**Kick-off: mobile robot with a lifting arm**

Our customer fits out shops with picking systems. It needs a mobile robot that drives to a shelf, raises its single arm to the right height, picks an item and carries it to the counter. The customer adds its own software, and on some sites its own tools. We will build 150 a year.

**Work**
- Carry 5 kg at the tool face. Tools bolt on with M4 screws on a 49 mm circle and run on 24 V.
- Bring the tool face, held level, 400 mm past the base's front edge at any height from 400 to 1,700 mm, with the goods container in place.
- Change between those heights within 8 s.
- The supplied hand grips 66 mm drinks cans and packets up to 0.5 kg. The container takes 5 kg.

**Driving**
- 1 m/s with the arm stowed, over dips and ridges of 5 mm.
- Base and container turn on the spot inside a 600 mm circle.
- At most 1,800 mm high with the arm down, and at most 95 kg.
- 3 hours on a charge. The shops' docks have two sprung pins with 4 mm tips, 56 mm apart and 100 mm above the floor. The robot parks within 8 mm of them.

**People nearby**
- Shoppers and children walk past. No opening to the lift's moving parts may admit a 5.6 mm finger.
- The robot stays upright with 5 kg at full reach in any direction.
- If power is cut, lift and arm hold their load.
- A shop technician can change the battery without lifting the robot.

**Cost and means**
- Aim for a works cost of €16,000. Tooling for the whole product may cost €40,000.
- We are a machining and sheet shop with two fitters for this line, and we have no moulding presses.

The designer's answer:

## What the shelf asks of arm and lift

The tool face must work from 400 to 1,700 mm. I give the arm 256 + 210 + 144 = 610 mm from shoulder joint J2 to tool face, and put J2 206 mm ahead of the column's face. The lift carries J2 from 500 to 1,450 mm; with the basket on, it stops at 660.

With the last 144 mm level, the other two links span 466 mm:

- At 1,700 mm: √(466² − 250²) = 393, so the tool face stands 206 + 393 + 144 − 296 = 447 mm past the base.
- At 400 mm, basket on: √(466² − 260²) = 387, which gives 441 mm.

The load cases are 5 kg at full stretch, a sideways push on the outstretched arm, and a quick stop.

## Choices that fix the layout

| Question | Chosen | Rejected, and why |
|---|---|---|
| Reaching all heights | 950 mm lift, 610 mm arm | A fixed shoulder at 1,050 mm needs an 880 mm arm. J2 then carries 43 N m of load and about 29 of arm: 72, against 60 rated |
| Column | One fixed column | A telescope needs a second set of guides; the height limit leaves room without it |
| Lift drive | 16 x 10 ball screw | A belt on a 30 mm pulley needs 160 N × 15 mm = 2.4 N m; the motor gives 1.27 |
| Driving | Two sprung wheels at mid-base, four castors | Four omnidirectional wheels need two more motors and a second driver, against the cost aim. Rigid drive wheels can hang free over a 5 mm dip |
| Arm's way out of the column | A 10 mm blade through one slot | A broad carriage arm needs a wide opening, which is harder to close to fingers |

## A base that keeps its grip

Laser-cut plates on turned posts make two storeys. The steel plates and the battery lie low; deck and column are aluminium, which saves mass high up.

Each hub motor hangs on its own swing arm, pivoted 120 mm ahead of the axle. It swings 4° each way: 120 × sin 4° = 8 mm. The spring gives about 75 N at the wheel and the motor weighs 35 N, so each wheel presses with about 110 N. The castors carry the rest and steady the robot.

A quick stop at 1 m/s² with all loads takes 102 kg × 1 = 102 N. The pivot lies 43 mm above the floor, so braking takes 51 × 43 / 120 = 18 N off each wheel. On the 184 N left, the stop needs a friction of 0.55. Shop floors are to be tested for that; on a smoother one the stop, and the safety relay's 1.2 s, must be longer. The motors could give 2 × 10 N m / 0.085 m = 235 N, so grip is the limit.

## Lifting through a narrow slot

Arm, carriage and load are about 16 kg, or 160 N. The screw turns 1.27 N m into 1.27 × 2π / 0.01 × 0.9 = 718 N. At 150 mm/s it runs at 900 rpm. The motor's 1.3 N m brake holds the load, which puts 160 × 0.01 / 2π = 0.25 N m on the screw.

Two size 15 rails lie against milled shoulders in the profile. The arm's moment of about 70 N m puts 70 / 0.088 = 800 N on each pair of blocks, rated 11.4 kN each.

Disc, blade and shoe are one piece of C45. A push that uses J2's rated torque is 60 / 0.61 = 98 N at the tool face, or 80 N m at the blade. Over 1,530 mm³ that is 52 MPa; at the 1.5 mm root radius I estimate 140 MPa, to be tested. Aluminium would bend three times as far.

The slot is open at the bottom, so once the top cap is off, the front cover slides up and off with the arm in place. Brushes narrow the 11.5 mm slot to 5.2.

## Six joints from three modules

Three module sizes serve six joints, which limits the variety of parts that two fitters must handle. Reducers, motors and bearings are bought.

| Axis | Needed with 5 kg | Rated |
|---|---|---|
| J1, J2 | 30 load + 14 arm = 44 N m | 60 N m |
| J3 | 17 + 5 = 22 N m | 30 N m |
| J4, J5 | 7 + 1 = 8 N m | 10 N m |
| J6 | only the load's offset from its axis | 10 N m |
| Lift | 160 N | 700 N |

The arm's own share is estimated. J2's motor must give 44 / 100 / 0.7 = 0.63 N m and is rated 0.86. J1 to J3 have pin brakes with a slip clutch. J4 to J6 have none.

In the hand, a 130 N servo pushes both fingers: 65 × 11 / 45 = 16 N each. At a friction of 0.5 that holds 16 N; a 0.5 kg packet weighs 5.

## Shapes that need no steel mould

A steel mould for the 580 mm top cover could take most of the tooling money. The skins are therefore bent, thermoformed or printed.

| Pieces | Material | Process and what it asks |
|---|---|---|
| Chassis and middle plate | S235 | laser, drill; flat |
| Swing arms | S355 | laser, ream |
| Deck | 6061-T6 | laser, drill |
| Skirts | ABS | laser, bend hot; one radius |
| Top cover | ABS | thermoform, rout; 3° draft |
| Column profile | 6063-T6 | extrude; rail seats milled |
| Column covers | 5052-H32 | laser, bend |
| Carriage plate, nut housing, gripper halves | 6061-T6 | mill |
| Arm adapter | C45 | mill |
| Six link shells | A356 | sand-cast; neck walls 3.5 to 6.5 mm, bores machined |
| Module housings; rotor shafts | 6061-T6; C45 | turn; journals ground |
| Tail; joint caps | ABS; PA12 | print |

Basket, castors, hub motors, battery, drivers, computers, cameras and scanner are bought.

## Leads through moving joints

Leads climb the profile's chambers, cross to the carriage in a drag chain and pass through the blade. In the arm they run through tubes of 9 mm bore, 8 in the wrist. A service loop before each joint lets J2 to J6 be plugged in outside their links and then slid home; J1 is plugged in through the open back of the arm's foot.

## Building and servicing

1. Wheels, castors, battery and electronics go on the plates; top cover and deck follow as one.
2. The column is built aside, bolted to the deck and plugged in through the side openings.
3. Skirts and column covers close it.
4. Tested modules and links are added from foot to wrist, then the hand.

For a new battery, both skirts come off from outside, four screws come out, and the battery slides forward.

## Check against the brief

| Target | Verdict |
|---|---|
| 5 kg; M4 on 49 mm; 24 V | Met at the tool face; J5 reaches its 10 N m when the load's centre lies (10 − 8) / 49 N = 41 mm beyond it |
| 400 mm past the base, 400 to 1,700 mm high | Met: 441 mm at the worst height |
| Height change in 8 s | Met: 790 / 150 = 5.3 s at full speed |
| Cans and packets | Met: opens 70 mm; grip to be tested |
| Container 5 kg | Met: the basket rests on the 10 mm deck |
| 1 m/s, arm stowed | Met forward, with the lift under 1,000 mm and the tool flange within 450 mm of the base's middle: 10 N m × 1 m/s / 0.085 m = 118 W of each motor's 250; otherwise held to 0.3 m/s |
| 5 mm dips and ridges | Missed from standstill: a square ridge holds the two front castors. They need 2 × 195 N × 15 / 20 = 293 N, more than the drive wheels can grip. At speed to be tested; the drive wheels' 8 mm of travel is enough. Stiffer springs would also relieve the castors: with 385 N on the drive wheels, a friction of 0.6 grips 231 N, and the front castors need 2 × 154 N × 15 / 20 = 231 N. But this would take (385 − 220) N × 0.13 m = 21 N m of the 47 that keep the robot from tipping sideways, and leave 26, hardly more than the 22 of a base 512 mm across, so the driving program must back off and take the ridge at a run, a routine that isn't in the model yet: lifting both castors takes 2 × 195 N × 0.005 m = 2.0 J, and the robot brings ½ × 102 kg × (0.3 m/s)² = 4.6 J. This too is to be tested |
| 600 mm circle | Met: 592 mm over the safety edge; the basket's corners need 533 |
| 1,800 mm; 95 kg | Height met: 1,610 mm. Mass not shown: the estimated 92 kg leaves 3 kg for all the parts still to be added; their weight is to be worked out |
| 3 h | Met only when new, by 24 × 32 / 240 = 3.2 h; aged to 80% the battery gives 2.6 h. It must grow to 3 × 240 / (24 × 0.8) = 38 Ah; to be tested on an aged battery, with the estimated 240 W measured |
| Dock | Met: 22 mm flats take a 4 mm tip up to 9 mm off centre |
| 5.6 mm finger | Missed: the brushes narrow the slot to 5.2 mm, but bristles yield to a finger. They start at the column's foot, and the mast camera's clamp reaches up behind the slot's top end, with a 4.4 mm notch for the lead; shorter ones would leave the slot open 11.5 mm wide, for 16 mm at the foot and 9 mm above the camera bracket. A firm band, held at its edges, that travels with the blade must replace the brushes along the whole slot. The mast camera's clamp and lead then need another place, and the band needs a way out at the bottom, where the lowered carriage leaves only 15 mm |
| Upright at full reach | To be tested; estimated margins are 90 N m forward and 47 sideways. On a base 512 mm across they would be 52 and only 22, and a push of 22 / 1.45 = 15 N at shoulder height would tip it. The base is therefore 592 mm across and its castors stand 40 mm farther out, which moves the tipping line out by 36 mm in front and 24 at the side. The 660 N on the castors add 24 and 16 N m by this, and the 7 kg of wider plates and skins 14 and 9. Tipping it sideways takes 47 / 1.45 = 32 N; what the heavier wrist leaves of this is to be worked out. A passer-by can push harder, so this hazard stays open: the swing arms need a lock at standstill, so that the drive wheels, 187 mm out, prop the robot |
| Holds when power is cut | Missed at the wrist: J4 to J6 sink. Lift and J1 to J3 hold: the clutches slip at 0.9 × 100 = 90 N m in J1 and J2 and 0.55 × 80 = 44 in J3, twice the need. The small module needs a brake too; it grows, and J5 has only 10 − 8 = 2 N m to spare for the added length and weight, which shorten the 41 mm above |
| Battery change | Met by layout: the battery, 160 mm wide and 105 high, passes between posts 176 mm apart and under screw heads 109 mm above the chassis plate; the larger battery must pass there too |
| €16,000; €40,000 tooling | Not costed, nor are the two fitters' hours for 150 a year worked out; shared modules, two driven wheels and skins without steel moulds serve it |

Two more trade-offs remain. The lowest 160 mm of lift needs the basket off, and the supplied hand cannot use the full 5 kg.

Open points; the model below does not yet have the second:

- Tests of tipping, with the heavier wrist, and of the run at a ridge: they hold up release.
- Slot band, wrist brakes, larger battery, swing-arm lock and ridge routine: they hold up release too.
- The costing and the mass, with all of these in them: due before tooling is ordered.

design.py (build123d, millimetres) builds the pieces and their assembly, and ends with product, the parts list, where each made piece names the folder of its shop programs. Its other words: bodies: what moves as one, the first standing still; joins: how the copies of a body hold; joints: a tree, each at 0 in the pose drawn; stops: copies that meet at the end of a range; loops: pins that close a linkage; couples: gears, screws, belts and cables; rolls: how it runs on the floor; springs: their two ends; cables: drawn only; order: each copy with the way it comes from, and how far; show: about six seconds of the product at work; along: threaded on before the wire is fixed; bends: pressed aside as the other moves; carries: the load of its use; yearly: how many are made in a year; spec: the ratings, loads, sizes and flows of such a product; drives: what moves each axis; tools: tool points with their payload. Part 1 of 5:

FILE: design.py
import math
from bisect import bisect
from collections import defaultdict, namedtuple
from dataclasses import dataclass
from functools import cache

from build123d import *

# The robot faces -x; its left side is toward -y.

X, Y, Z = Vector(1, 0, 0), Vector(0, 1, 0), Vector(0, 0, 1)
SIDES = (-1, 1)
LOW = (Align.CENTER, Align.CENTER, Align.MIN)
HIGH = (Align.CENTER, Align.CENTER, Align.MAX)
FIT = 0.03  # play of a spigot in its bore
PRESS = 0.02
BOND = 0.05  # play of a glued seat
RETAIN = 0.02  # play of a bearing's outer ring, which slides or is held by retaining compound
JOURNAL = 0.01  # k6, ground
LEAD_IN, MOUTH = 0.3, 0.5  # chamfers on shafts and small bores; on large bores
SHEET_BREAK, PLATE_BREAK = 0.3, 0.5  # chamfers on the cut edges of sheet and plate that a hand or a cable meets

# ---------------------------------------------------------------- base
BASE_R, SKIRT_T, SKIRT_Z = 290, 3, 30
SLOT_Z = (208, 240)  # scanner slot across the front half
SEAM = 1
RIM_Z, RIM_R, SHOULDER_Z = 280, 8, 300
RIM_SEAM = (280, 1.8)  # radius and height of the seam just inside the rim, which is formed as a step
COVER_T, DRAFT = 3, 3
HOUSING_R, HOUSING_W, HOUSING_FRONT, HOUSING_CORNER = 232, 200, -205, 30
COVER_MOUTH = (205, 178, -175)  # radius, half width and front of the opening under the deck
DECK_Z, DECK_T, DECK_R, DECK_W, DECK_FRONT = 400, 10, 248, 212, -220
COVER_SCREWS = [(x, s * y) for x, y in ((-136, 164), (148, 153)) for s in SIDES]
LIGHTS = {"Front": (228, 62, 183), "Rear": (318, 42, 212)}  # bearing of the middle, angle spanned, height
LIGHT_H = 14
OVALS, OVAL, OVAL_Z = (125, 180, 235), (48, 14), 257  # ultrasonic pairs in the rim
EYES, EYE_D = (170, 180, 190), 16  # ultrasonic sensors between the front lights
EDGE_Z, EDGE_H, EDGE_T = 30, 22, 6  # safety edge
RECESS, RECESS_Z = (170, 64, 30), 340  # width, height and depth of the front recess
PANEL, PANEL_Z, PANEL_T = (214, 64), 342, 2
PANEL_WINDOW, PANEL_SCREW_PITCH, NUT_STRIP = (140, 48), 50, (12, 62, 4)
HATCH, HATCH_WINDOW, RESET_X = (PANEL[0], 74), (184, 62), 50  # in the right side: the way to the drivers and their plugs
PANEL_SOCKET_X, PANEL_PORTS_X, PANEL_PORT_PITCH, PORT = -53, (-5, 44), 22, (18, 9)
CHASSIS_Z, CHASSIS_T, PLATE_R = 70, 12, 282
MIDDLE_Z, MIDDLE_T, MIDDLE_R = 199, 6, 242  # smaller, which saves 3 kg; its lugs reach out to the skirts
CHASSIS_TOP, MIDDLE_TOP, DECK_UNDER = CHASSIS_Z + CHASSIS_T, MIDDLE_Z + MIDDLE_T, DECK_Z - DECK_T
POST_D = 20
LOWER_POSTS = [(x, s * y) for x, y in ((-70, 98), (70, 98), (195, 62)) for s in SIDES]
UPPER_POSTS = [(x, s * y) for x, y in ((-55, 60), (96, 165), (162, 103)) for s in SIDES]
LUG_W = 16
LUGS = {CHASSIS_Z + CHASSIS_T / 2: (-82, -25, 25, 82), MIDDLE_Z + MIDDLE_T / 2: (-82, 0, 82)}  # heights and bearings of each skirt's white, flush screws
FLOOR_BORE = 138
CASTOR_CIRCLE, CASTOR_BEARINGS = 488, (155, 50)  # as far out as the skirt lets them swivel; the front pair stands under the arm
CASTOR_SKEW = 17  # keeps the plates' outer screws off the chassis plate's edge
CASTORS = [Pos(Vector(CASTOR_CIRCLE / 2, 0, CHASSIS_Z).rotate(Axis.Z, s * bearing)) * Rot(0, 0, -s * CASTOR_SKEW) for bearing in CASTOR_BEARINGS for s in SIDES]
WHEEL_D, WHEEL_W, WHEEL_Y = 170, 46, 187
AXLE_Z, AXLE_D, AXLE_FLATS, AXLE_THREAD, HUB_LEAD_D = WHEEL_D / 2, 20, 17, 16, 8
SWING_Y, SWING_T, PIVOT_X, PIVOT_Z, PIVOT_D = 146, 12, -120, 43, 12  # the pivot lies low, so that braking takes little load off the wheels
PIVOT_COLLAR, BUSH_D, EYE_R, PIVOT_BLOCK, PIVOT_PLAY = (16, 40), 16, 13, (36, 12, 22), 0.3  # each swing arm has its own shaft in two blocks, so each wheel follows its own floor
SWING_TAIL, AXLE_BOSS, BUMP, DROOP = 70, (20, 17), 4, 4  # 8 up and 8 down at the wheel; the boss's half length and height over the axle
ARM_SLOT, TAIL_SLOT = (-58, 45, 116), (80, 138.5)  # in the chassis plate: from x, to x, from y; to x, from y
SPRING_X, SPRING_D, SPRING_WIRE, SPRING_COILS, SPRING_FREE = 55, 28, 2.5, 16, 128  # 110 N on each drive wheel, 85 N at full droop; the rest of the weight keeps the castors down
SEAT_T, SEAT_L, SEAT_D, SEAT_RECESS, SEAT_FLOOR = 4, 8, 22, 10, 5
SCANNER_X, SCANNER_HOLES = -172, 46
BAFFLE, BAFFLE_T, BAFFLE_SCREW = (560, 54, 17), 1.5, (-12, 190)  # width, height, flange
CONTACT_Y, CONTACT_Z, CONTACT, CONTACT_SHANK = 28, 100, (24, 10), 7.9
CONTACT_BLOCK = (262, 281, 90, 38)  # from and to x, width, height
POWER_BOARD, POWER_BOARD_X, POWER_BOARD_LIFT = (90, 130, 1.6), 185, 8
POWER_BOARD_PLACE = Pos(POWER_BOARD_X, 0, MIDDLE_TOP + POWER_BOARD_LIFT) * Rot(0, 0, 180)  # its fuses face the rear skirt
POWER_PLUGS = {"battery": (-37, 15), "to contactor": (-26, 3), "from contactor": (-26, -11), "wheels": (10, -53), "lift": (10, -33), "arm": (10, -14), "converter": (10, 4),
               "dock": (30, 29), "socket": (30, 49), "charge": (-30, 42), "relay": (37, 2), "coil": (37, -14)}
CABLE_WAYS, CABLE_WAY_D = [(104, 0), (132, -76), (132, 76), (-25, -25)], 30  # through the middle plate
TAIL_WAY_D, GROMMET_L = 10, 5
EDGE_LEAD = 228  # bearing of the safety edge's lead
Unit = namedtuple("Unit", "size at grams text")
UNITS = {  # boxes with two screw ears
    "Battery": Unit((240, 160, 105), (-40, 0, CHASSIS_TOP), 6800, "lithium battery 24 V 32 Ah, 40 A, with protection board, thermistor, on/off input and a charging port of its own"),
    "Wheel driver": Unit((70, 96, 32), (150, 0, CHASSIS_TOP), 380, "two-axis hub servo driver 24 V 2 x 15 A, 30 A peak, CAN, quick-stop input, brake outputs"),
    "Navigation computer": Unit((80, 96, 40), (62, -92, MIDDLE_TOP), 520, "navigation computer with IMU, 12 V 15 W"),
    "Lift driver": Unit((80, 96, 33), (62, 92, MIDDLE_TOP), 340, "servo driver 24 V 15 A, 45 A peak, CAN FD with 120 ohm terminator, quick-stop and limit inputs, brake output"),
    "Converter": Unit((56, 50, 22), (42, -185, MIDDLE_TOP), 180, "DC-DC converter 24 V to 12 V 10 A"),
    "Contactor": Unit((44, 40, 52), (44, 185, MIDDLE_TOP), 190, "DC contactor 50 A with mirror contact, coil 24 V 3 W with diode"),
    "Ethernet switch": Unit((60, 90, 24), (-120, 0, DECK_UNDER), 160, "Ethernet switch, 5 ports, 12 V 3 W"),
    "Safety relay": Unit((70, 56, 24), (-102, 112, DECK_UNDER), 190, "configurable safety relay 24 V 3 W for stop button and safety edge, two channels, monitored reset with feedback loop, instant, timed and fault contacts 6 A"),
}
EAR, EAR_T, BATTERY_EAR, BATTERY_FOOT_T, SOCKET_PITCH, SOCKET_DEPTH = 12, 2, 20, 8, 10, 5

# ---------------------------------------------------------------- column
HEIGHT, COLUMN_D, CAP_T = 1610, 100, 8
PROFILE_W, STRIP_T, SHEET_T, SHEET_R = 125, 3, 2, 6
COLUMN_W = PROFILE_W + 2 * (STRIP_T + SHEET_T)
FOOT_T, TOP_T = 10, 12
FOOT_TOP, COLUMN_TOP = DECK_Z + FOOT_T, HEIGHT - CAP_T
PROFILE_TOP = COLUMN_TOP - TOP_T
PROFILE_BACK, PROFILE_WALL, PROFILE_LIP = COLUMN_D - SHEET_T, 4, (10, 2)
PROFILE_PORTS = [(x, s * 55.5) for x in (57, 91) for s in SIDES]
CHANNEL_W = 66
LIFT_LOW, STROKE, ARM_Z = 500, 950, 870
COLUMN_SLOT = (11.5, 1560)  # width and top; it is open at the deck, so that the cover slides up over the blade and comes off
BRUSH, BRUSH_GAP, BRUSH_Z = (16, 1.5), 5.2, (FOOT_TOP, 1527)  # two strips close the slot to less than a child's finger of 5.6
SHEET_Z = (DECK_Z + 0.5, COLUMN_TOP - 0.5)  # ends of the covers
STRIP_FRONT = [(27, SHEET_Z[0]), (27, 1069), (56, 1092), (56, SHEET_Z[1])]  # edges of the black strip
STRIP_REAR = [(41, SHEET_Z[0]), (41, 888), (70, 914), (70, SHEET_Z[1])]
RIB_X, SIDE_SCREW_X, SIDE_SCREWS_Z = 23, 17, (460, 740, 1020, 1300, 1570)  # the front cover's white, flush screws go into a rib of the profile
BACK_SCREWS_Z, BACK_SCREWS_Y = (620, 1090, 1565), 43
TAIL_X, TAIL_TOP, TAIL_SLOPE, TAIL_T = 210, 590, (556, 480), 2
FOOT_X = (4, TAIL_X - TAIL_T)
TAIL_SCREW_Y, TAIL_SCREW_Z = 30, 578
DOOR, DOOR_Z = (84, 36), 434
STOP_X = 138
STOP_PAD, STOP_RIB_T, STOP_RIB_Z, STOP_POCKET, STOP_FLOOR = (36, 7), 3, 476, 26, 3  # a pad between two ribs leads a blow on the stop button into the profile
RAIL_X, RAIL_Y, RAIL_Z, RAIL_L, RAIL_PITCH, RAIL_COUNT = 48, 42, 412, 1120, 60, 19
RAIL_W, GUIDE_H, GUIDE_W, GUIDE_L, GUIDE_HOLES, GUIDE_Z = 15, 28, 34, 61.4, 26, 44  # size 15 profile rail
RAIL_SHOULDER, END_PINS = (2.5, 3), [(52.5, s * RAIL_Y) for s in SIDES]  # the rails lie against milled shoulders; foot and top plate are pinned
CARRIAGE = (14, 118, 150)
CARRIAGE_X = RAIL_X - GUIDE_H
SCREW_X, SCREW_D, SCREW_LEAD, SCREW_Z = 42, 16, 10, 425
JOURNAL_D, JOURNAL_L, DRIVE_END_D, DRIVE_END_L = 12, 38, 10, 15
NUT_D, NUT_L, NUT_FLANGE, NUT_CIRCLE = 28, 57, (48, 40, 10), 38
NUT_HOUSING, NUT_HOUSING_Z, NUT_FLOAT = (52, 46, 40), -34, 1  # the screw centres the nut in its housing before the flange is tightened
SUPPORT_D, SUPPORT_CIRCLE = 36, 44  # FK12 support unit
MOTOR_FRAME, MOTOR_L, MOTOR_PILOT, MOTOR_CIRCLE, MOTOR_SHAFT, SPACER_H = 60, 128, 50, 70, (14, 25), 54
SPACER_SPIGOT, MOTOR_PLUGS = (54, 1.5), (22, 50, 12)  # the plugs' pitch, height over the motor's end, and length
GUSSET, GUSSET_T = (76, 106), 12
BUFFER, BUFFER_X, SENSOR_X, SENSOR_L, SENSOR_GAP = 15, 12, 67, 22, 1  # the limit switches look at the nut housing's side as it passes
LIFT_OVER_BASKET, BASKET_SENSOR = 660, (-45, 100)  # the lowest height with the basket on, which leaves 30 under the shoulder
SENSOR_Y, BASKET_SENSOR_Z = -NUT_HOUSING[1] / 2 - SENSOR_GAP, DECK_Z - 0.5 - SENSOR_L
SENSOR_Z = [z + NUT_HOUSING_Z + s * (NUT_HOUSING[2] / 2 - 3) for z, s in ((LIFT_LOW, -1), (LIFT_OVER_BASKET, -1), (LIFT_LOW + STROKE, 1))]  # each trips 3 before its height
STOP_Z, STOP_BLOCK = LIFT_LOW + STROKE + CARRIAGE[2] / 2 + BUFFER, (43, RAIL_W, 44)
CHAIN_X, CHAIN_Y, CHAIN_Z, CHAIN_END = 83, 23, 945, (21, 16, 30)
RISER_X, RISER_Y, RISER_D, CHAMBER_Y = 74, 48, 16, 42.5  # the cables rise through deck and foot into the profile's chambers
TAIL_WAYS, CHAIN_WAY_Z, TOP_WAY_Z = ((TAIL_WAY_D, 470), (RISER_D, 530)), CHAIN_Z + 30, 1576  # where they leave the chambers; a USB-C plug passes the 16 holes
COMPUTER, COMPUTER_X = (103, 90, 35), 153
BLADE, BLADE_ROOT, BLADE_WAY, ADAPTER_X = (10, 100), 1.5, (6.5, 18), (-9, -1)
SHOE, SHOE_X, SHOE_CORNER, SHOE_ACCESS_D, SHOE_SCREWS = (47, 140), (4.5, 11), 8, 16.5, (30, 61)  # the adapter's foot behind the cover; its two rows of screws: how far apart, and their pitch
MAST_CAMERA_Z, MAST_CAMERA_X = 1540, -24
CAMERA, CAMERA_HOLES = (90, 25, 25), 45  # RealSense D435
BASKET_X, BASKET_TOP, BASKET_FLOOR, BASKET_H, BASKET_T = -121, (198, 314), (182, 274), 158, 2.5
BASKET_HOLE, BASKET_PITCH, BASKET_ROWS, HANDLE = 6, (28, 13), 8, (80, 24)
BASKET_PIN_Y, FOAM_T, END_PAD = 100, 10, (140, 84)

# ---------------------------------------------------------------- arm
POSE = (12, 96, -125, 12, -55, 0)
LIMITS = (178, 130, 135, 178, 128, 360)
FOOT_D, FOOT_FLANGE, FOOT_CIRCLE, J1_X = 107, 8, 94, -92
SHOULDER_L, UPPER_ARM_L, FOREARM_L, WRIST_L = 114, 256, 210, 144
SLEEVE_AT, J4_AT, TOOL_L = 138, 125, 25
SLEEVE = (18, 20, 6.5)  # depth in the upper arm, depth in the elbow, wall
SHELL, BAND_T, BAND_LAND, RUN_GAP = 5, 1, 2, 0.5  # the land keeps the screws under a band off the link's edge
CORE_STOCK, WEB_T, CAP_RISE, DUCT_W = 1.5, 4, 4, 16
CAP_GROOVE = (4.2, 6.2)  # under the top of a head
BOARD_T, COVER_LIFT, PLATE_T, SEAL_T, PILOT = 1.2, 3, 1.5, 3, 1.5
BOARD_PAD = (5, 0.6)  # width and height
STAR_T, SOLENOID_D, SOLENOID_L, SOLENOID_BORE_L, BRAKE_STROKE, BRAKE_WAY_D = 1.5, 10, 9, 7.5, 2, 5
CLUTCH_THREAD, CLUTCH_WASHER, CLUTCH_SPRING, CLUTCH_NUT = (14, 0.5), (20, 0.5), (28, 0.8, 1.6), (29, 1.2, 2)  # the star's slip clutch; the spring's outside, thickness and fitted height
TUBE_D, SHAFT_BORE, TUBE_SEAL_D, TUBE_BUSH = 10, 10.5, 14, (11, 6)  # the cable tube, ground to h6, runs in a seal in front and a bush behind
TUBE_BUSH_PRESS, TUBE_PLAY = 0.06, 0.06  # the thin bush closes by its press, and then has this play
HUB_SCREWS, HEAD_PIN = (40, 90, 140, 220, 270, 320), 195  # bearings; two dowels stand between the hub's screws
CONTROLLER_D, CONTROLLER_BORE, CONTROLLER_CIRCLE, CONTROLLER_LIFT, CONTROLLER_PLUG = 66, 17, 58, 2, 12
PLUG_PITCH, PLUG_WIRE_Z, PLUG_ROOM = 2, 1.2, 7  # the harness's plugs: pitch, the wires' height over the board, and the room for housing and latches
TRACK_W, OUTPUT_RING_PROUD = 1.5, 0.2  # the motor ring's magnet track; the output ring stands so much nearer the board
PHASES, BRAKE_LEAD_X = (238, 270, 302), 10  # bearings of the motor's three leads


@dataclass(frozen=True)
class Module:
    """One size of joint module. z is its axis, 0 the end of the link that holds it."""
    d: float
    bore: float
    frame: int  # size of the strain wave gear
    ratio: int
    rated: float
    peak: float
    speed: float
    race: tuple  # crossed roller bearing: pitch circle, width
    flange_t: float
    head: tuple  # screws of a pitch joint's head: thread, circle
    radial: tuple  # thread, length
    band_w: float
    cup_l: float
    spline_w: float
    pilot_d: float
    tie: tuple  # thread, length, count, circle
    hub: tuple  # flexspline's hub: outside, bore, thickness
    hub_screws: tuple  # thread, length, circle
    hub_pins: tuple  # diameter, length
    motor: tuple  # stator's outside, air gap's diameter, stack, end turns, rotor's bore
    ball: tuple  # rotor bearings: bore, outside, width
    brake: bool
    poles: int  # contacts, and wires, for each pole of its supply

    r = property(lambda m: m.d / 2 + SHELL)
    encoder_d = property(lambda m: m.bore + 2)  # the two magnet rings are sized from this
    track_d = property(lambda m: m.ball[0] + 14)  # the motor ring's rim, under which its chip lies
    band_z = property(lambda m: BAND_LAND + m.band_w / 2)
    shaft_end_d = property(lambda m: m.ball[0] - (2 if m.brake else 1.5))
    flats = property(lambda m: m.shaft_end_d - 1)  # on the rotor shaft, for the cam
    flange_z = property(lambda m: m.race[1] + RUN_GAP)
    face_z = property(lambda m: m.flange_z + m.flange_t)
    socket_screws_z = property(lambda m: m.flange_z + m.flange_t / 2)
    gear_l = property(lambda m: m.cup_l - m.spline_w)
    front_z = property(lambda m: PILOT - m.cup_l)
    front_ball_z = property(lambda m: m.front_z - SEAL_T - 1 - m.ball[2])
    stack_z = property(lambda m: m.front_ball_z - 1 - m.motor[2])
    wall_z = property(lambda m: m.stack_z - m.motor[3] - 0.5)
    rear_ball_z = property(lambda m: m.stack_z - 0.5 - m.ball[2])
    room_z = property(lambda m: m.rear_ball_z - 1.5)
    star_z = property(lambda m: m.room_z - 0.5 - STAR_T * m.brake)
    collar_z = property(lambda m: m.star_z - (CLUTCH_WASHER[1] + CLUTCH_SPRING[2]) * m.brake)
    tail_z = property(lambda m: m.collar_z - (CLUTCH_NUT[2] if m.brake else 1.5))
    magnet_z = property(lambda m: m.tail_z - 2)
    board_z = property(lambda m: m.magnet_z - 1.6)
    plate_z = property(lambda m: m.board_z - BOARD_T - COVER_LIFT)
    depth = property(lambda m: PLATE_T + 2.5 - m.plate_z)
    brake_r = property(lambda m: m.d / 2 - 12)
    duct_w = property(lambda m: min(DUCT_W, m.head[1] / 2 - 6))
    plug_x = property(lambda m: m.d / 2 - 17.5)
    parts_z = property(lambda m: m.board_z - BOARD_T)
    rear_r = property(lambda m: m.tie[3] / 2 - 0.5)


J70 = Module(70, 9, 20, 100, 60, 107, 180, (48, 10), 7, (4, 50), (3, 10), 7, 22, 7.5, 55, (3, 35, 12, 62), (32, 16, 7), (4, 20, 24), (5, 20), (56, 40, 16, 3.5, 28), (17, 26, 5), True, 3)
J60 = Module(60, 9, 17, 80, 30, 56, 225, (41, 9), 7, (3, 40), (3, 10), 7, 21, 6.5, 47, (2.5, 30, 12, 54), (28, 14, 6), (4, 18, 21), (4, 20), (48, 34, 15, 3.5, 24), (17, 26, 5), True, 2)
J50 = Module(50, 8, 14, 80, 10, 30, 225, (33, 8), 6, (3, 32), (2.5, 8), 6, 17, 6, 39, (2.5, 25, 12, 44), (24, 13, 5), (3, 16, 18), (3, 16), (39, 26, 8, 2.5, 18), (15, 21, 4), False, 1)
Pitch = namedtuple("Pitch", "module split barrel head")  # the split's height over the arm's plane, lengths below and above it
J2, J3, J5 = Pitch(J70, 11, 82, 31), Pitch(J60, 8, 78, 29), Pitch(J50, 6, 62, 25)
ROUND = math.sqrt(0.5)
Link = namedtuple("Link", "pitch is_head tube end depth band relief rows")
# A link has its pitch axis along z and its tube along x. Rows: x, underside, top, half width, fullness, wall.
SHOULDER = Link(J2, False, J70, SHOULDER_L - RUN_GAP, J70.face_z - RUN_GAP, J70.socket_screws_z - RUN_GAP, True,
                ((0, -68, -3, 38, 1.0, 4), (30, -67.5, -2, 37, 0.95, 4), (50, -60, -1, 34, 0.8, 4), (66, -48, 14, 34, ROUND, 4), (80, -42, 35, 37, ROUND, 4), (93, -40, 40, 40, ROUND, 6.5)))
UPPER_ARM = Link(J2, True, J60, SLEEVE_AT, SLEEVE[0], J60.band_z, False,
                 ((0, 15, 40, 38, 1.1, 4), (38, 14, 40, 33, 1.0, 4), (47, 11, 39.5, 30.5, 0.9, 4), (61, -9, 38, 30, ROUND, 4), (76, -29, 36, 32, ROUND, 4), (94, -35, 35, 35, ROUND, 4), (106, -35, 35, 35, ROUND, 4), (118, -35, 35, 35, ROUND, 6.5)))
ELBOW = Link(J3, False, J60, UPPER_ARM_L - SLEEVE_AT, SLEEVE[1], 9, False,
             ((0, -68, -6, 33, 1.0, 4), (26, -67.5, -5, 32, 0.95, 4), (46, -62, -4, 30, 0.8, 4), (66, -48, 3, 29, ROUND, 4), (85, -38, 28, 33, ROUND, 4.5), (97, -35, 35, 35, ROUND, 6.5)))
FOREARM = Link(J3, True, J50, J4_AT, J50.depth, J50.band_z, False,
               ((0, 12, 35, 33, 1.1, 4), (33, 11, 35, 28, 1.0, 4), (41, 8, 34.5, 26.5, 0.9, 4), (52, -9, 32.5, 26.5, ROUND, 4), (63, -25, 30.6, 28.5, ROUND, 4), (73, -30, 30, 30, ROUND, 6.5)))
WRIST_1 = Link(J5, False, J50, FOREARM_L - J4_AT - RUN_GAP, J50.face_z - RUN_GAP, J50.socket_screws_z - RUN_GAP, True,
               ((0, -54, -7, 28.5, 1.0, 3.5), (24, -53.5, -6, 27.5, 0.95, 3.5), (41, -47, -4, 26.5, 0.8, 3.5), (53, -38, 6, 26.5, ROUND, 4), (62, -32, 23, 28.5, ROUND, 4.5), (69, -30, 30, 30, ROUND, 6.5)))
WRIST_2 = Link(J5, True, J50, WRIST_L - TOOL_L, J50.depth, J50.band_z, False,
               ((0, 10, 29, 28, 1.1, 3.5), (28, 9, 29.3, 24.5, 1.0, 3.5), (36, 6, 29.6, 24, 0.9, 3.5), (47, -9, 30, 25.5, ROUND, 4), (59, -25, 30, 28.5, ROUND, 4.5), (70, -30, 30, 30, ROUND, 6.5)))

# ---------------------------------------------------------------- hand: z along the tool axis, fingers open along x, camera toward y
TOOL_CIRCLE, HAND_PLATE_T, HAND_BASE_T, WRIST_CAMERA_Y = 49, 3, 6, 62
TOOL_ROOM_D = 38  # in the tool flange, for the gripper's plug and its slack
PALM_Z = HAND_PLATE_T + HAND_BASE_T
PALM = (34, 64, 13, 72)  # width at the wrist, width at the knuckles, thickness of a half, top
KNUCKLE, OUTER_KNUCKLE, LINK_L, LINK_W, LINK_T = (14, 66), (26, 58), 45, 8, 6
OPENING, OPEN_IN_POSE, PAD_T, FINGER_W, FINGER_L = 70, 66, 2, 16, 40
GRIP_LEVER, YOKE_PIN_D, PIN_D = 11, 2.5, 3
SERVO = (18, 12, 34)
FULL_SWING = math.degrees(math.asin(OPENING / 2 / LINK_L))
SWING = math.degrees(math.asin(OPEN_IN_POSE / 2 / LINK_L))


def yoke_z(swing):
    return KNUCKLE[1] + GRIP_LEVER * math.tan(math.radians(swing - FULL_SWING / 2))


# ---------------------------------------------------------------- features that many pieces share
PITCHES = {2: 0.4, 2.5: 0.45, 3: 0.5, 4: 0.7, 5: 0.8, 6: 1, 8: 1.25, 12: 1.75}
CLEARANCE = {2: 2.4, 2.5: 2.9, 3: 3.4, 4: 4.5, 5: 5.5, 6: 6.6, 8: 9}
CAP_HEAD = {2: 3.8, 2.5: 4.5, 3: 5.5, 4: 7, 5: 8.5, 6: 10, 8: 13}
COUNTERBORE = {2: 4.2, 2.5: 5, 3: 6, 4: 7.5, 5: 9.5, 6: 11, 8: 14}
KEY = {2: 1.5, 2.5: 2, 3: 2.5, 4: 3, 5: 4, 6: 5, 8: 6}
Bore = namedtuple("Bore", "at along d depth tap thread sink seat ream pitch", defaults=(0, 0, 0, None, False, 0))


def polar(r, bearing, z=0):
    return Vector(r * math.cos(math.radians(bearing)), r * math.sin(math.radians(bearing)), z)


def around(r, count, z=0, start=0):
    return [polar(r, start + 360 * k / count, z) for k in range(count)]


def grid(dx, dy, z=0, x=0, y=0):
    return [Vector(x + sx * dx / 2, y + sy * dy / 2, z) for sx in SIDES for sy in SIDES]


def level(points, z):
    return [Vector(*tuple(p)[:2], z) for p in points]


def plain(points, along, d, depth, ream=False):
    return [Bore(Vector(p), along, d, depth, ream=ream) for p in points]


def pinned(points, along, d, depth):
    """For an m6 dowel pin, reamed under size."""
    return plain(points, along, d - (0.01 if d < 5 else PRESS), depth, ream=True)


def pin_pair(points, along, d, depth):
    """For the two dowels of the mating piece: one locates; the other only clocks, and has room for the scatter of their distance."""
    return plain(points[:1], along, d, depth, ream=True) + plain(points[1:], along, d + 0.2, depth)


def bearing_seat(at, d, depth):
    """Bored from above, with a lead-in."""
    return [Bore(Vector(at), -Z, d, depth, sink=d + 2 * MOUTH, ream=True)]


def clear(points, along, m, depth, sunk=False, seat=0):
    """Clearance holes for thread m; sunk: for ISO 10642 heads, 0.2 under the face; seat: depth of a counterbore."""
    return [Bore(Vector(p), along, CLEARANCE[m], depth, sink=round(2.24 * m + 0.4, 1) * sunk, seat=(COUNTERBORE[m], seat) if seat else None) for p in points]


def tapped(points, along, m, thread, through=False, pitch=0):
    pitch = pitch or PITCHES[m]
    return [Bore(Vector(p), along, round(m - pitch + 0.001, 1 if m > 2.5 else 2), thread + (0 if through else 3 * pitch), m, thread, pitch=pitch) for p in points]


def radially(kind, r, z, start, *sizes, **more):
    return [h for p in around(1, 6, 0, start) for h in kind([p * r + Z * z], -p, *sizes, **more)]


def drill(holes):
    """Cuts these holes into the part that is being built."""
    for stage in range(2):
        tools = []
        for h in holes:
            start = Plane(h.at - h.along * 0.6, z_dir=h.along)
            if stage == 0:
                tools.append(Solid.make_cylinder(h.d / 2, h.depth + 0.6, start))
            elif h.tap or h.seat:
                d, depth = h.seat or (h.tap, h.thread)
                tools.append(Solid.make_cylinder(d / 2, depth + 0.6, start))
            elif h.sink:
                tools.append(Solid.make_cone(h.sink / 2 + 1.2, h.d / 2 - 0.2, (h.sink - h.d) / 2 + 1.4, start.offset(-0.6)))
        if tools:
            add(tools, mode=Mode.SUBTRACT)


def break_edges(plate):
    """Chamfers the outline and the windows of the plate that is being built, on both faces."""
    faces = plate.faces().sort_by(Axis.Z)
    chamfer(faces[0].edges() + faces[-1].edges(), PLATE_BREAK)


def contour(profile):
    """Corners (radius, z) of a turned profile given as (diameter, z) or (diameter, z, chamfer)."""
    points, out = [Vector(p[0] / 2, p[1]) for p in profile], []
    for k, p in enumerate(points):
        size = profile[k][2] if len(profile[k]) > 2 else 0
        out += [p + (q - p).normalized() * size for q in (points[k - 1], points[(k + 1) % len(points)])] if size else [p]
    return [(round(p.X, 4), round(p.Y, 4)) for p in out]


def outline(points, plane=Plane.XY, radii=None):
    """A face through these corners; radii: {corner's index: fillet radius}."""
    with BuildSketch(plane) as sketch:
        with BuildLine():
            Polyline(*points, close=True)
        make_face()
        for k, r in (radii or {}).items():
            fillet(sketch.vertices().sort_by_distance(Vector(*points[k]))[0], r)
    return sketch.sketch


def turn(profile, mode=Mode.ADD):
    revolve(outline(contour(profile), Plane.XZ), Axis.Z, mode=mode)


def ring(outside, bore, z0, z1, edge=0):
    return [(bore, z0, edge * bool(bore)), (outside, z0, edge), (outside, z1, edge), (bore, z1, edge * bool(bore))]


def block(x0, x1, y0, y1, z0, z1, mode=Mode.ADD):
    with Locations(((x0 + x1) / 2, (y0 + y1) / 2, (z0 + z1) / 2)):
        Box(abs(x1 - x0), abs(y1 - y0), abs(z1 - z0), mode=mode)


def mirrored(half):
    """A closed outline from its half on the +y side."""
    return [*half, *((x, -y) for x, y in reversed(half) if y)]


def facing(at, normal, across=None):
    return Location(Plane(Vector(at), x_dir=across, z_dir=normal))


# ---------------------------------------------------------------- standard parts
def hex_socket(z, key, depth):
    with BuildSketch(Plane.XY.offset(z)) as socket:
        RegularPolygon(key / 2, 6, major_radius=False)
    extrude(socket.sketch, -depth, mode=Mode.SUBTRACT)


def make_cap_screw(m, length):
    with BuildPart() as screw:
        turn([(0, -length), (m, -length, 0.1 * m), (m, 0), (CAP_HEAD[m], 0), (CAP_HEAD[m], m, 0.08 * m), (0, m)])
        hex_socket(m, KEY[m], 0.55 * m)
    return screw.part


def make_countersunk_screw(m, length):
    with BuildPart() as screw:
        turn([(0, -length), (m, -length, 0.1 * m), (m, -0.62 * m), (2.24 * m, 0), (0, 0)])
        hex_socket(0, 0.62 * m, 0.38 * m)
    return screw.part


def make_button_screw(m, length):
    with BuildPart() as screw:
        turn([(0, -length), (m, -length, 0.1 * m), (m, 0), (1.9 * m if m < 6 else 1.75 * m, 0), (1.7 * m, 0.22 * m), (0.8 * m, 0.55 * m), (0, 0.55 * m)])
        hex_socket(0.55 * m, 0.62 * m, 0.35 * m)
    return screw.part


def make_tapping_screw(d, length):
    with BuildPart() as screw:
        turn([(0, -length), (d, -length, 0.3 * d), (d, 0), (1.95 * d, 0), (1.95 * d, 0.72 * d, 0.25 * d), (0, 0.72 * d)])
        with Locations((0, 0, 0.72 * d)):
            with PolarLocations(0, 2, angular_range=180):
                Box(d, 0.2 * d, 0.8 * d, mode=Mode.SUBTRACT)
    return screw.part


def make_nut(m, flats, height):
    with BuildPart() as nut:
        with BuildSketch():
            RegularPolygon(flats / 2, 6, major_radius=False)
            Circle(m / 2, mode=Mode.SUBTRACT)
        extrude(amount=height)
    return nut.part


def make_ring(outside, bore, length, edge=0):
    """Washers, spacers, bushes, seals and pins."""
    with BuildPart() as piece:
        turn(ring(outside, bore, 0, length, edge))
    return piece.part


def make_ball_bearing(bore, outside, width, outer):
    split = bore + 0.33 * (outside - bore)
    return make_ring(outside, split + 0.2, width, 0.2) if outer else make_ring(split, bore, width, 0.2)


# ---------------------------------------------------------------- catalogue units
CASTOR_D = 50  # wheel diameter
CASTOR_W = 20  # tread width
CASTOR_H = 70  # total height, floor to plate top
CASTOR_PL = 60  # plate length
CASTOR_PW = 60  # plate width
CASTOR_PT = 2  # plate thickness
CASTOR_HX = 48  # bolt holes apart, along the plate's length
CASTOR_HY = 48  # bolt holes apart, along its width
CASTOR_HOLE = 6.2  # bolt hole
CASTOR_OFF = 15  # axle behind the swivel axis
CASTOR_HUB = 25  # hub length, between the fork's legs
CASTOR_AXLE = 6  # axle bolt
CASTOR_T = 2  # fork sheet thickness
CASTOR_RACE = 40  # diameter of the swivel bearing
CASTOR_RH = 8  # height of the swivel bearing


def make_castor_plate():
    with BuildPart() as plate:
        with Locations((0, 0, -CASTOR_PT / 2)):
            Box(CASTOR_PL, CASTOR_PW, CASTOR_PT)
        fillet(plate.edges().filter_by(Axis.Z), 2.5 * CASTOR_PT)
        with GridLocations(CASTOR_HX, CASTOR_HY, 2, 2):
            Hole(CASTOR_HOLE / 2)
        with Locations((0, 0, -CASTOR_PT)):  # upper ball race
            Cone(0.36 * CASTOR_RACE, 0.46 * CASTOR_RACE, 0.45 * CASTOR_RH, rotation=(180, 0, 0), align=(Align.CENTER, Align.CENTER, Align.MIN))
        floor = CASTOR_PT + CASTOR_RH + CASTOR_T
        with Locations((0, 0, -floor / 2 - 0.2)):  # king pin, riveted under the fork
            Cylinder(CASTOR_AXLE / 2 + 1, floor + 0.4 - CASTOR_PT)
        with Locations((0, 0, -floor - 0.2)):
            Cone(0.8 * CASTOR_AXLE + 1, 0.6 * CASTOR_AXLE, 0.3 * CASTOR_AXLE, rotation=(180, 0, 0), align=(Align.CENTER, Align.CENTER, Align.MIN))
        Cylinder(0.8 * CASTOR_AXLE, CASTOR_PT, mode=Mode.SUBTRACT)  # the pin's head lies sunk in the plate
    return plate.part


def make_castor_fork():
    top, axle = -CASTOR_PT - CASTOR_RH, CASTOR_D / 2 - CASTOR_H
    with BuildPart() as fork:
        with BuildSketch(Plane.YZ):  # bent sheet: a crown and two legs
            with Locations((0, top - CASTOR_H)):
                RectangleRounded(CASTOR_HUB + 2 * CASTOR_T, 2 * CASTOR_H, 2.5 * CASTOR_T)
                RectangleRounded(CASTOR_HUB, 2 * CASTOR_H - 2 * CASTOR_T, 1.5 * CASTOR_T, mode=Mode.SUBTRACT)
        extrude(amount=2 * CASTOR_D, both=True)
        with BuildSketch(Plane.XZ):  # outline from the side
            with Locations((-CASTOR_OFF, axle)):
                Circle(1.3 * CASTOR_AXLE)
            with Locations((0, top - CASTOR_RH / 2)):
                Rectangle(CASTOR_RACE, CASTOR_RH)
            make_hull()
        extrude(amount=CASTOR_D, both=True, mode=Mode.INTERSECT)
        with Locations((0, 0, top)):  # lower ball race
            Cone(CASTOR_RACE / 2, 0.46 * CASTOR_RACE, 0.5 * CASTOR_RH, align=(Align.CENTER, Align.CENTER, Align.MIN))
        with Locations((0, 0, top)):
            Cylinder(CASTOR_AXLE / 2 + 1.1, 3 * CASTOR_RH, mode=Mode.SUBTRACT)
        with Locations(Location((-CASTOR_OFF, 0, axle), (90, 0, 0))):
            Cylinder(CASTOR_AXLE / 2, CASTOR_HUB + 2 * CASTOR_T + 1.6 * CASTOR_AXLE)
        for side in (-1, 1):  # bolt head and nut
            with BuildSketch(Plane((-CASTOR_OFF, side * (CASTOR_HUB / 2 + CASTOR_T), axle), (1, 0, 0), (0, side, 0))):
                RegularPolygon(0.8 * CASTOR_AXLE, 6, major_radius=False)
            extrude(amount=0.65 * CASTOR_AXLE)
    return fork.part


def make_castor_wheel():
    with BuildPart() as wheel:
        with Locations(Location((-CASTOR_OFF, 0, CASTOR_D / 2 - CASTOR_H), (90, 0, 0))):
            Cylinder(CASTOR_D / 2, CASTOR_W)
        fillet(wheel.edges().filter_by(GeomType.CIRCLE), 0.16 * CASTOR_W)
        for side in (-1, 1):
            with Locations(Location((-CASTOR_OFF, side * CASTOR_W / 2, CASTOR_D / 2 - CASTOR_H), (90, 0, 0))):
                Cylinder(0.38 * CASTOR_D, 0.06 * CASTOR_W, mode=Mode.SUBTRACT)  # the rim lies in from the tread
                Cylinder(0.33 * CASTOR_D, 0.6 * CASTOR_W, mode=Mode.SUBTRACT)
        with Locations(Location((-CASTOR_OFF, 0, CASTOR_D / 2 - CASTOR_H), (90, 0, 0))):
            Cylinder(0.9 * CASTOR_AXLE + 2, CASTOR_HUB - 0.4)
            Cylinder(CASTOR_AXLE / 2 + 0.1, 2 * CASTOR_HUB, mode=Mode.SUBTRACT)
    return wheel.part


START_BARREL = 16  # barrel thread, major diameter
START_HEAD = 18  # head diameter
START_HEAD_H = 2  # head height
START_BUTTON = 12  # button diameter
START_RAISE = 0.3  # how far the button stands above the head
START_TRAVEL = 2.5  # button travel
START_THREAD_L = 15  # threaded length behind the panel's front
START_DEPTH = 26  # depth behind the panel's front, without the tabs
START_TABS = [[-4.0, 0], [0, 0], [4.0, 0], [0, -4.0], [0, 4.0]]  # tabs' places, x and y
START_TAB_L = 7  # tab length
START_NUT = 18  # nut across flats
START_PANEL = 2  # panel thickness for which the nut is drawn
START_RING = [14.4]  # diameter of the light ring, on lit sizes


def make_start_body():
    with BuildPart() as body:
        with Locations((0, 0, START_HEAD_H / 2)):
            Cylinder(START_HEAD / 2, START_HEAD_H)
        chamfer(body.edges().sort_by(Axis.Z)[-1], 0.8)
        with Locations((0, 0, -START_THREAD_L / 2)):
            Cylinder(START_BARREL / 2, START_THREAD_L)
        with Locations((0, 0, -START_DEPTH / 2)):
            Cylinder(START_BARREL / 2 - 1, START_DEPTH)  # plastic switch block
        with Locations(*[(x, y, -START_DEPTH - START_TAB_L / 2) for x, y in START_TABS]):
            Box(0.5, 2.2 if START_BARREL < 14 else 2.8, START_TAB_L)
        with Locations(*[Location((x, y, -START_DEPTH - START_TAB_L + 2), (0, 90, 0)) for x, y in START_TABS]):
            Cylinder(0.6, 1, mode=Mode.SUBTRACT)
        for ring in START_RING:  # light ring round the button
            with Locations((0, 0, START_HEAD_H)):
                Cylinder(ring / 2, 0.5, mode=Mode.SUBTRACT)
        with Locations((0, 0, START_HEAD_H - 2.6 - START_TRAVEL)):
            Cylinder(START_BUTTON / 2 + 0.1, 9, align=(Align.CENTER, Align.CENTER, Align.MIN), mode=Mode.SUBTRACT)
    return body.part


def make_start_button():
    with BuildPart() as button:
        with Locations((0, 0, START_HEAD_H - 2.5)):
            Cylinder(START_BUTTON / 2, 2.5 + START_RAISE, align=(Align.CENTER, Align.CENTER, Align.MIN))
        fillet(button.edges().sort_by(Axis.Z)[-1], 0.25)
    return button.part


def make_start_nut():
    with BuildPart() as nut:
        with BuildSketch(Plane.XY.offset(-START_PANEL)):
            RegularPolygon(START_NUT / 2, 6, major_radius=False)
            Circle(START_BARREL / 2 + 0.04, mode=Mode.SUBTRACT)
        extrude(amount=-3)
    return nut.part


SOCKET_RING = 2  # pins on the circle
SOCKET_MID = 0  # pins in the middle, 0 or 1
SOCKET_PC = 7.6  # pins' circle
SOCKET_PIND = 2  # pin diameter
SOCKET_THREAD = 16  # thread, pitch 1 mm
SOCKET_FRONT = 11.5  # from the panel's back to the front end
SOCKET_FLANGE = 19  # flange diameter
SOCKET_FT = 2.5  # flange thickness
SOCKET_REAR = 16  # diameter behind the flange
SOCKET_BACK = 7.5  # from the panel's back to the insert's end
SOCKET_CUP = 4.5  # length of the solder cups
SOCKET_L = 23.5  # length overall
SOCKET_INSIDE = 13.2  # bore for the plug
SOCKET_NUT = 18  # nut across flats
SOCKET_NUTT = 2  # nut thickness


def make_socket_shell():
    with BuildPart() as shell:
        with BuildSketch(Plane.XY.offset(-SOCKET_BACK)):
            Circle(SOCKET_REAR / 2)
        extrude(amount=SOCKET_BACK)
        with BuildSketch(Plane.XY.offset(-SOCKET_FT)):
            Circle(SOCKET_FLANGE / 2)
        extrude(amount=SOCKET_FT)
        with BuildSketch():
            Circle(SOCKET_THREAD / 2)
        extrude(amount=SOCKET_FRONT)
        chamfer(shell.faces().sort_by(Axis.Z)[-1].edges(), 0.4)
        Cylinder(SOCKET_INSIDE / 2, 3 * SOCKET_L, mode=Mode.SUBTRACT)
        with Locations((0, SOCKET_INSIDE / 2, 0)):  # the slot for the plug's key
            Box(2.2, 1.2, SOCKET_FRONT + 1, align=(Align.CENTER, Align.CENTER, Align.MIN), mode=Mode.SUBTRACT)
    return shell.part


def make_socket_insert():
    with BuildPart() as insert:
        with Locations((0, 0, -SOCKET_BACK)):
            Cylinder(SOCKET_INSIDE / 2 - 0.03, SOCKET_BACK + 1, align=(Align.CENTER, Align.CENTER, Align.MIN))
        with PolarLocations(SOCKET_PC / 2, SOCKET_RING, start_angle=90 + 180 / SOCKET_RING):
            Cylinder(SOCKET_PIND / 2 + 0.03, 3 * SOCKET_L, mode=Mode.SUBTRACT)
        if SOCKET_MID:
            Cylinder(SOCKET_PIND / 2 + 0.03, 3 * SOCKET_L, mode=Mode.SUBTRACT)
    return insert.part


def make_socket_pins():
    with BuildPart() as pins:
        with BuildSketch(Plane.XY.offset(-SOCKET_BACK - SOCKET_CUP)) as ends:
            with PolarLocations(SOCKET_PC / 2, SOCKET_RING, start_angle=90 + 180 / SOCKET_RING):
                Circle(SOCKET_PIND / 2)
            if SOCKET_MID:
                Circle(SOCKET_PIND / 2)
        extrude(amount=SOCKET_L - 2)
        chamfer(pins.faces().group_by(Axis.Z)[-1].edges(), 0.2 * SOCKET_PIND)
        with BuildSketch(Plane.XY.offset(-SOCKET_BACK - SOCKET_CUP)):  # hollow ends for the solder
            with PolarLocations(SOCKET_PC / 2, SOCKET_RING, start_angle=90 + 180 / SOCKET_RING):
                Circle(0.32 * SOCKET_PIND)
            if SOCKET_MID:
                Circle(0.32 * SOCKET_PIND)
        extrude(amount=SOCKET_CUP - 0.5, mode=Mode.SUBTRACT)
    return pins.part


def make_socket_nut():
    with BuildPart() as nut:
        with BuildSketch(Plane.XY.offset(2)):
            RegularPolygon(SOCKET_NUT / 2, 6, major_radius=False)
            Circle(SOCKET_THREAD / 2 + 0.04, mode=Mode.SUBTRACT)
        extrude(amount=SOCKET_NUTT)
    return nut.part


ESTOP_D = 16  # threaded body in the hole
ESTOP_COLLAR = 20  # collar diameter
ESTOP_COLLAR_H = 5  # collar height
ESTOP_HEAD = 30  # mushroom head diameter
ESTOP_HEAD_H = 14  # head height
ESTOP_RISE = 27  # head's top above the panel, without a key
ESTOP_TRAVEL = 4  # travel to the latch
ESTOP_KEY_D = 0  # lock barrel in the head, 0 for twist release
ESTOP_PANEL = 2  # panel thickness that it is drawn for
ESTOP_MAX_PANEL = 3.5  # thickest panel
ESTOP_NUT = 20  # fixing ring diameter
ESTOP_NUT_H = 4  # fixing ring height
ESTOP_DEEP = 28  # depth behind the panel's front, without solder tabs
ESTOP_BLOCK_W = 8.8  # width of one contact block
ESTOP_BLOCK_L = 17.8  # length of the contact blocks
ESTOP_BLOCKS = 2  # contact blocks side by side
ESTOP_SCREW = 0  # head of a terminal screw, turned from behind (0: solder tabs)
ESTOP_TERM_W = 2.8  # solder tab's width (0: screw terminals)
ESTOP_TERM_T = 0.5  # solder tab's thickness
ESTOP_TERM_L = 6  # solder tab's length


def make_estop_body():
    with BuildPart() as body:
        Cylinder(ESTOP_COLLAR / 2, ESTOP_COLLAR_H, align=(Align.CENTER, Align.CENTER, Align.MIN))
        fillet(body.edges().group_by(Axis.Z)[-1], 1.2)
        Cylinder(ESTOP_D / 2, ESTOP_MAX_PANEL + ESTOP_NUT_H + 2, rotation=(180, 0, 0), align=(Align.CENTER, Align.CENTER, Align.MIN))
        with Locations((0, 0, ESTOP_COLLAR_H)):
            Cylinder(0.41 * ESTOP_D + 0.15, 2 * ESTOP_TRAVEL + 2, mode=Mode.SUBTRACT)  # the head's stem slides here
    return body.part


def make_estop_head():
    with BuildPart() as head:
        with Locations((0, 0, ESTOP_RISE - ESTOP_HEAD_H / 2)):
            Cylinder(ESTOP_HEAD / 2, ESTOP_HEAD_H)
        fillet(head.edges().group_by(Axis.Z)[-1], 0.5 * ESTOP_HEAD_H)
        fillet(head.edges().group_by(Axis.Z)[0], 1.5)
        with Locations((0, 0, ESTOP_COLLAR_H - 0.8)):
            Cylinder(0.41 * ESTOP_D, ESTOP_RISE - ESTOP_COLLAR_H - 2, align=(Align.CENTER, Align.CENTER, Align.MIN))
        if ESTOP_KEY_D:
            with Locations((0, 0, ESTOP_RISE - 1)):
                Cylinder(ESTOP_KEY_D / 2, 5, align=(Align.CENTER, Align.CENTER, Align.MIN))
            with Locations((0, 0, ESTOP_RISE + 4)):
                Box(2, 0.55 * ESTOP_KEY_D, 6, mode=Mode.SUBTRACT)  # keyway
        else:
            with BuildSketch(Plane.XY.offset(ESTOP_RISE)):  # arrows that show the way to turn
                for a in (0, 120, 240):
                    SlotArc(CenterArc((0, 0), 0.19 * ESTOP_HEAD, a, 60), 0.035 * ESTOP_HEAD)
                    with Locations(Location((0.19 * ESTOP_HEAD * math.cos(math.radians(a)), 0.19 * ESTOP_HEAD * math.sin(math.radians(a)), 0), (0, 0, a + 30))):
                        RegularPolygon(0.07 * ESTOP_HEAD, 3)
            extrude(amount=-0.7, mode=Mode.SUBTRACT)
    return head.part


def make_estop_nut():
    with BuildPart() as nut:
        with Locations((0, 0, -ESTOP_PANEL - ESTOP_NUT_H / 2)):
            Cylinder(ESTOP_NUT / 2, ESTOP_NUT_H)
            with PolarLocations(ESTOP_NUT / 2, 12):
                Cylinder(0.05 * ESTOP_NUT, ESTOP_NUT_H, mode=Mode.SUBTRACT)
            Cylinder(ESTOP_D / 2, ESTOP_NUT_H, mode=Mode.SUBTRACT)
    return nut.part

def make_estop_contacts():
    top = -ESTOP_MAX_PANEL - ESTOP_NUT_H - 2
    with BuildPart() as contacts:
        with Locations((0, 0, top - 3)):
            Box(ESTOP_COLLAR, ESTOP_COLLAR, 6)  # coupling on the body's end
        fillet(contacts.edges().filter_by(Axis.Z), 2)
        with Locations((0, 0, (top - 6 - ESTOP_DEEP) / 2)):
            with GridLocations(ESTOP_BLOCK_W, 0, ESTOP_BLOCKS, 1):
                Box(ESTOP_BLOCK_W - 0.3, ESTOP_BLOCK_L, ESTOP_DEEP + top - 6)
        if ESTOP_SCREW:
            with GridLocations(ESTOP_BLOCK_W, ESTOP_BLOCK_L, ESTOP_BLOCKS, 2):
                with Locations((0, 0, 8 - ESTOP_DEEP)):
                    Box(4.5, 12, 4.5, mode=Mode.SUBTRACT)  # the wire goes in at the block's end
            with GridLocations(ESTOP_BLOCK_W, ESTOP_BLOCK_L - 10, ESTOP_BLOCKS, 2):
                with Locations((0, 0, -ESTOP_DEEP)):
                    Cylinder(ESTOP_SCREW / 2 + 0.5, 6, mode=Mode.SUBTRACT)
                with Locations((0, 0, 2.2 - ESTOP_DEEP)):
                    Cylinder(ESTOP_SCREW / 2, 2.4)  # terminal screw, sunk
                with Locations((0, 0, 1 - ESTOP_DEEP)):
                    Box(ESTOP_SCREW, 1, 1.6, mode=Mode.SUBTRACT)
        else:
            with Locations((0, 0, -ESTOP_DEEP - ESTOP_TERM_L / 2)):
                with GridLocations(ESTOP_BLOCK_W, ESTOP_BLOCK_L - 1.6 * ESTOP_TERM_W, ESTOP_BLOCKS, 2):
                    Box(ESTOP_TERM_W, ESTOP_TERM_T, ESTOP_TERM_L)
    return contacts.part


# ---------------------------------------------------------------- base: pieces
def ear_points(name):
    unit = UNITS[name]
    return grid(unit.size[0] + 2 * BATTERY_EAR - EAR, unit.size[1] - 2 * EAR) if name == "Battery" else [X * s * (unit.size[0] + EAR) / 2 for s in SIDES]


def ear_holes(name):
    m, thickness = (5, BATTERY_FOOT_T) if name == "Battery" else (4, EAR_T)
    return clear(level(ear_points(name), thickness), -Z, m, thickness)


def battery_holes():
    """With the skirts off and these four screws out, the battery slides out forward."""
    return tapped([p + Vector(UNITS["Battery"].at) for p in ear_points("Battery")], -Z, 5, CHASSIS_T, True)


def under_units(z, thickness):
    return tapped([p + Vector(u.at) for name, u in UNITS.items() if u.at[2] == z and name != "Battery" for p in ear_points(name)], Z if z == DECK_UNDER else -Z, 4, thickness, through=True)


def unit_sockets(name):
    """Two rows on its top; the battery has its two poles, its switch input and its charging port in its front end."""
    length, width, height = UNITS[name].size
    if name == "Battery":
        return [Vector(-length / 2, y, height - 33) for y in (-5, 5, -25, -50, -40)]
    count = (width - 12) // SOCKET_PITCH
    return [Vector(s * (length / 2 - 8), SOCKET_PITCH * (k - (count - 1) / 2), height) for s in SIDES for k in range(count)]


def make_unit(name):
    length, width, height = UNITS[name].size
    with BuildPart() as case:
        with BuildSketch():
            RectangleRounded(length, width, 4)
        extrude(amount=height)
        chamfer(case.edges().group_by(Axis.Z)[-1], 1.5)
        with BuildSketch():
            RectangleRounded(length + 2 * (BATTERY_EAR if name == "Battery" else EAR), width - 10, 3)
        extrude(amount=BATTERY_FOOT_T if name == "Battery" else EAR_T)
        if "driver" in name or "computer" in name or name == "Converter":
            with Locations((0, 0, height)):
                with GridLocations(1, 7, 1, int(width / 7) - 2):
                    Box(length - 30, 3.5, 8, mode=Mode.SUBTRACT)  # fins
        with Locations(*unit_sockets(name)):
            Box(8, 8, 2 * SOCKET_DEPTH, mode=Mode.SUBTRACT)
        drill(ear_holes(name))
    return case.part


SKIRTS = {"Front": (180, SLOT_Z[0]), "Rear": (0, SLOT_Z[1])}  # bearing of the middle, top
LUG_R = BASE_R - SKIRT_T


def lug_bearings(z):
    return [middle + a for middle, _ in SKIRTS.values() for a in LUGS[z]]


def lug_holes(z):
    return [h for a in lug_bearings(z) for h in tapped([polar(LUG_R, a, z)], polar(-1, a), 3, 10)]


def plate_outline(z, thickness):
    """A disc with the lugs that the skirts lie on."""
    with BuildSketch(Plane.XY.offset(z)) as plan:
        with Locations(*(Rot(0, 0, a) for a in lug_bearings(z + thickness / 2))):
            Rectangle(BASE_R, LUG_W, align=(Align.MIN, Align.CENTER))
        Circle(LUG_R, mode=Mode.INTERSECT)
        Circle(PLATE_R if z == CHASSIS_Z else MIDDLE_R)
    return plan.sketch


COLLAR_Y = (SWING_Y - SWING_T / 2 - PIVOT_COLLAR[1], SWING_Y - SWING_T / 2)
PIVOT_BLOCK_Y = (COLLAR_Y[0] - PIVOT_PLAY - PIVOT_BLOCK[1] / 2, SWING_Y + SWING_T / 2 + PIVOT_PLAY + PIVOT_BLOCK[1] / 2)


def pivot_screw_holes():
    return clear([p for y in PIVOT_BLOCK_Y for p in grid(PIVOT_BLOCK[2], 2 * y, CHASSIS_TOP, PIVOT_X)], -Z, 6, CHASSIS_T)


def contact_block_points(z):
    return [Vector(sum(CONTACT_BLOCK[:2]) / 2, s * 10, z) for s in SIDES]


def chassis_plate_holes():
    castors = [(place * Pos(p)).position for place in CASTORS for p in grid(CASTOR_HX, CASTOR_HY, CHASSIS_T)]
    return (clear(level(LOWER_POSTS, CHASSIS_Z), Z, 8, CHASSIS_T) + tapped(castors, -Z, 6, CHASSIS_T, True) + pivot_screw_holes() + under_units(CHASSIS_TOP, CHASSIS_T)
            + tapped(contact_block_points(CHASSIS_TOP), -Z, 5, CHASSIS_T, True) + lug_holes(CHASSIS_Z + CHASSIS_T / 2) + battery_holes() + plain([polar(225, EDGE_LEAD, CHASSIS_TOP)], -Z, 10, CHASSIS_T))


def make_chassis_plate():
    (x0, x1, y0), (x2, y1), wheel_x, wheel_y = ARM_SLOT, TAIL_SLOT, WHEEL_D / 2 + 8, (WHEEL_Y - WHEEL_W / 2 - 4, WHEEL_Y + WHEEL_W / 2 + 4)
    lead = [(-14, y0), (-14, 86), (18, 86), (18, y0)]
    well = [(-wheel_x, wheel_y[1]), (-wheel_x, wheel_y[0]), (x0, wheel_y[0]), (x0, y0), *lead, (x1, y0), (x1, y1), (x2, y1), (x2, wheel_y[0]), (wheel_x, wheel_y[0]), (wheel_x, wheel_y[1])]
    with BuildPart() as plate:
        extrude(plate_outline(CHASSIS_Z, CHASSIS_T), CHASSIS_T)
        for s in SIDES:  # for the wheel, its swing arm and its lead
            extrude(outline([(x, s * y) for x, y in well], Plane.XY.offset(CHASSIS_Z), dict.fromkeys(range(len(well)), 4)), CHASSIS_T, dir=Z, mode=Mode.SUBTRACT)
        break_edges(plate)
        drill(chassis_plate_holes())
    return plate.part


def power_board_points(z, x=0):
    return grid(POWER_BOARD[0] - 10, POWER_BOARD[1] - 10, z, x)


def scanner_points(z, x=0):
    return grid(SCANNER_HOLES, SCANNER_HOLES, z, x)[::3]


def baffle_points(z):
    return [Vector(BAFFLE_SCREW[0], s * BAFFLE_SCREW[1], z) for s in SIDES]


def middle_plate_holes():
    top, t = MIDDLE_TOP, MIDDLE_T
    return (clear(level(LOWER_POSTS, top), -Z, 6, t, sunk=True) + clear(level(UPPER_POSTS, MIDDLE_Z), Z, 8, t)
            + under_units(top, t) + tapped([(SPRING_X, s * SWING_Y, top) for s in SIDES], -Z, 5, t, True) + tapped(baffle_points(top), -Z, 4, t, True)
            + tapped(power_board_points(top, POWER_BOARD_X) + scanner_points(top, SCANNER_X), -Z, 3, t, True) + lug_holes(MIDDLE_Z + t / 2))


def make_middle_plate():
    with BuildPart() as plate:
        extrude(plate_outline(MIDDLE_Z, MIDDLE_T), MIDDLE_T)
        with BuildSketch(Plane.XY.offset(MIDDLE_Z)):
            with Locations(*CABLE_WAYS):
                Circle(CABLE_WAY_D / 2)
        extrude(amount=MIDDLE_T, mode=Mode.SUBTRACT)
        drill(middle_plate_holes())
    return plate.part


POST_L = {"Lower": MIDDLE_Z - CHASSIS_TOP, "Upper": DECK_UNDER - MIDDLE_TOP}


def post_holes(storey):
    return tapped([(0, 0, 0)], Z, 8, 17) + tapped([(0, 0, POST_L[storey])], -Z, 6, 17)


def make_post(storey):
    with BuildPart() as post:
        turn(ring(POST_D, 0, 0, POST_L[storey], 0.5))
        drill(post_holes(storey))
    return post.part


def pivot_block_holes():
    thickness = PIVOT_BLOCK[1]
    return plain([(0, PIVOT_Z, thickness)], -Z, BUSH_D, thickness, ream=True) + tapped([(s * PIVOT_BLOCK[2] / 2, CHASSIS_Z, thickness / 2) for s in SIDES], -Y, 6, 15)


def make_pivot_block():
    """Lies flat: its y is the robot's z. It hangs under the chassis plate."""
    half, foot = PIVOT_BLOCK[0] / 2, PIVOT_Z - EYE_R - 1
    with BuildPart() as hanger:
        extrude(outline([(-half, foot), (half, foot), (half, CHASSIS_Z), (-half, CHASSIS_Z)], radii={0: 12, 1: 12}), PIVOT_BLOCK[1], dir=Z)
        drill(pivot_block_holes())
    return hanger.part


def pivot_shaft_profile():
    """Its z is the distance from the robot's middle."""
    journal, (inner, outer) = PIVOT_D - FIT, (y + s * (PIVOT_BLOCK[1] / 2 + 0.7) for y, s in zip(PIVOT_BLOCK_Y, SIDES))
    return [(0, inner), (journal, inner, 0.5), (journal, COLLAR_Y[0]), *((PIVOT_COLLAR[0], y, LEAD_IN) for y in COLLAR_Y), (journal, COLLAR_Y[1]), (journal, outer, 0.5), (0, outer)]


def pivot_shaft_holes():
    return pinned([(0, -PIVOT_D / 2, SWING_Y)], Y, 4, PIVOT_D)


def make_pivot_shaft():
    with BuildPart() as shaft:
        turn(pivot_shaft_profile())
        drill(pivot_shaft_holes())
    return shaft.part


# At full droop the spring seat lands on the chassis plate; at full bump the arm's neck meets the plate's underside.
SEAT_LANDS_X = SPRING_X + math.sqrt((SPRING_D / 2 + 0.5) ** 2 - (SWING_Y - TAIL_SLOT[1]) ** 2)
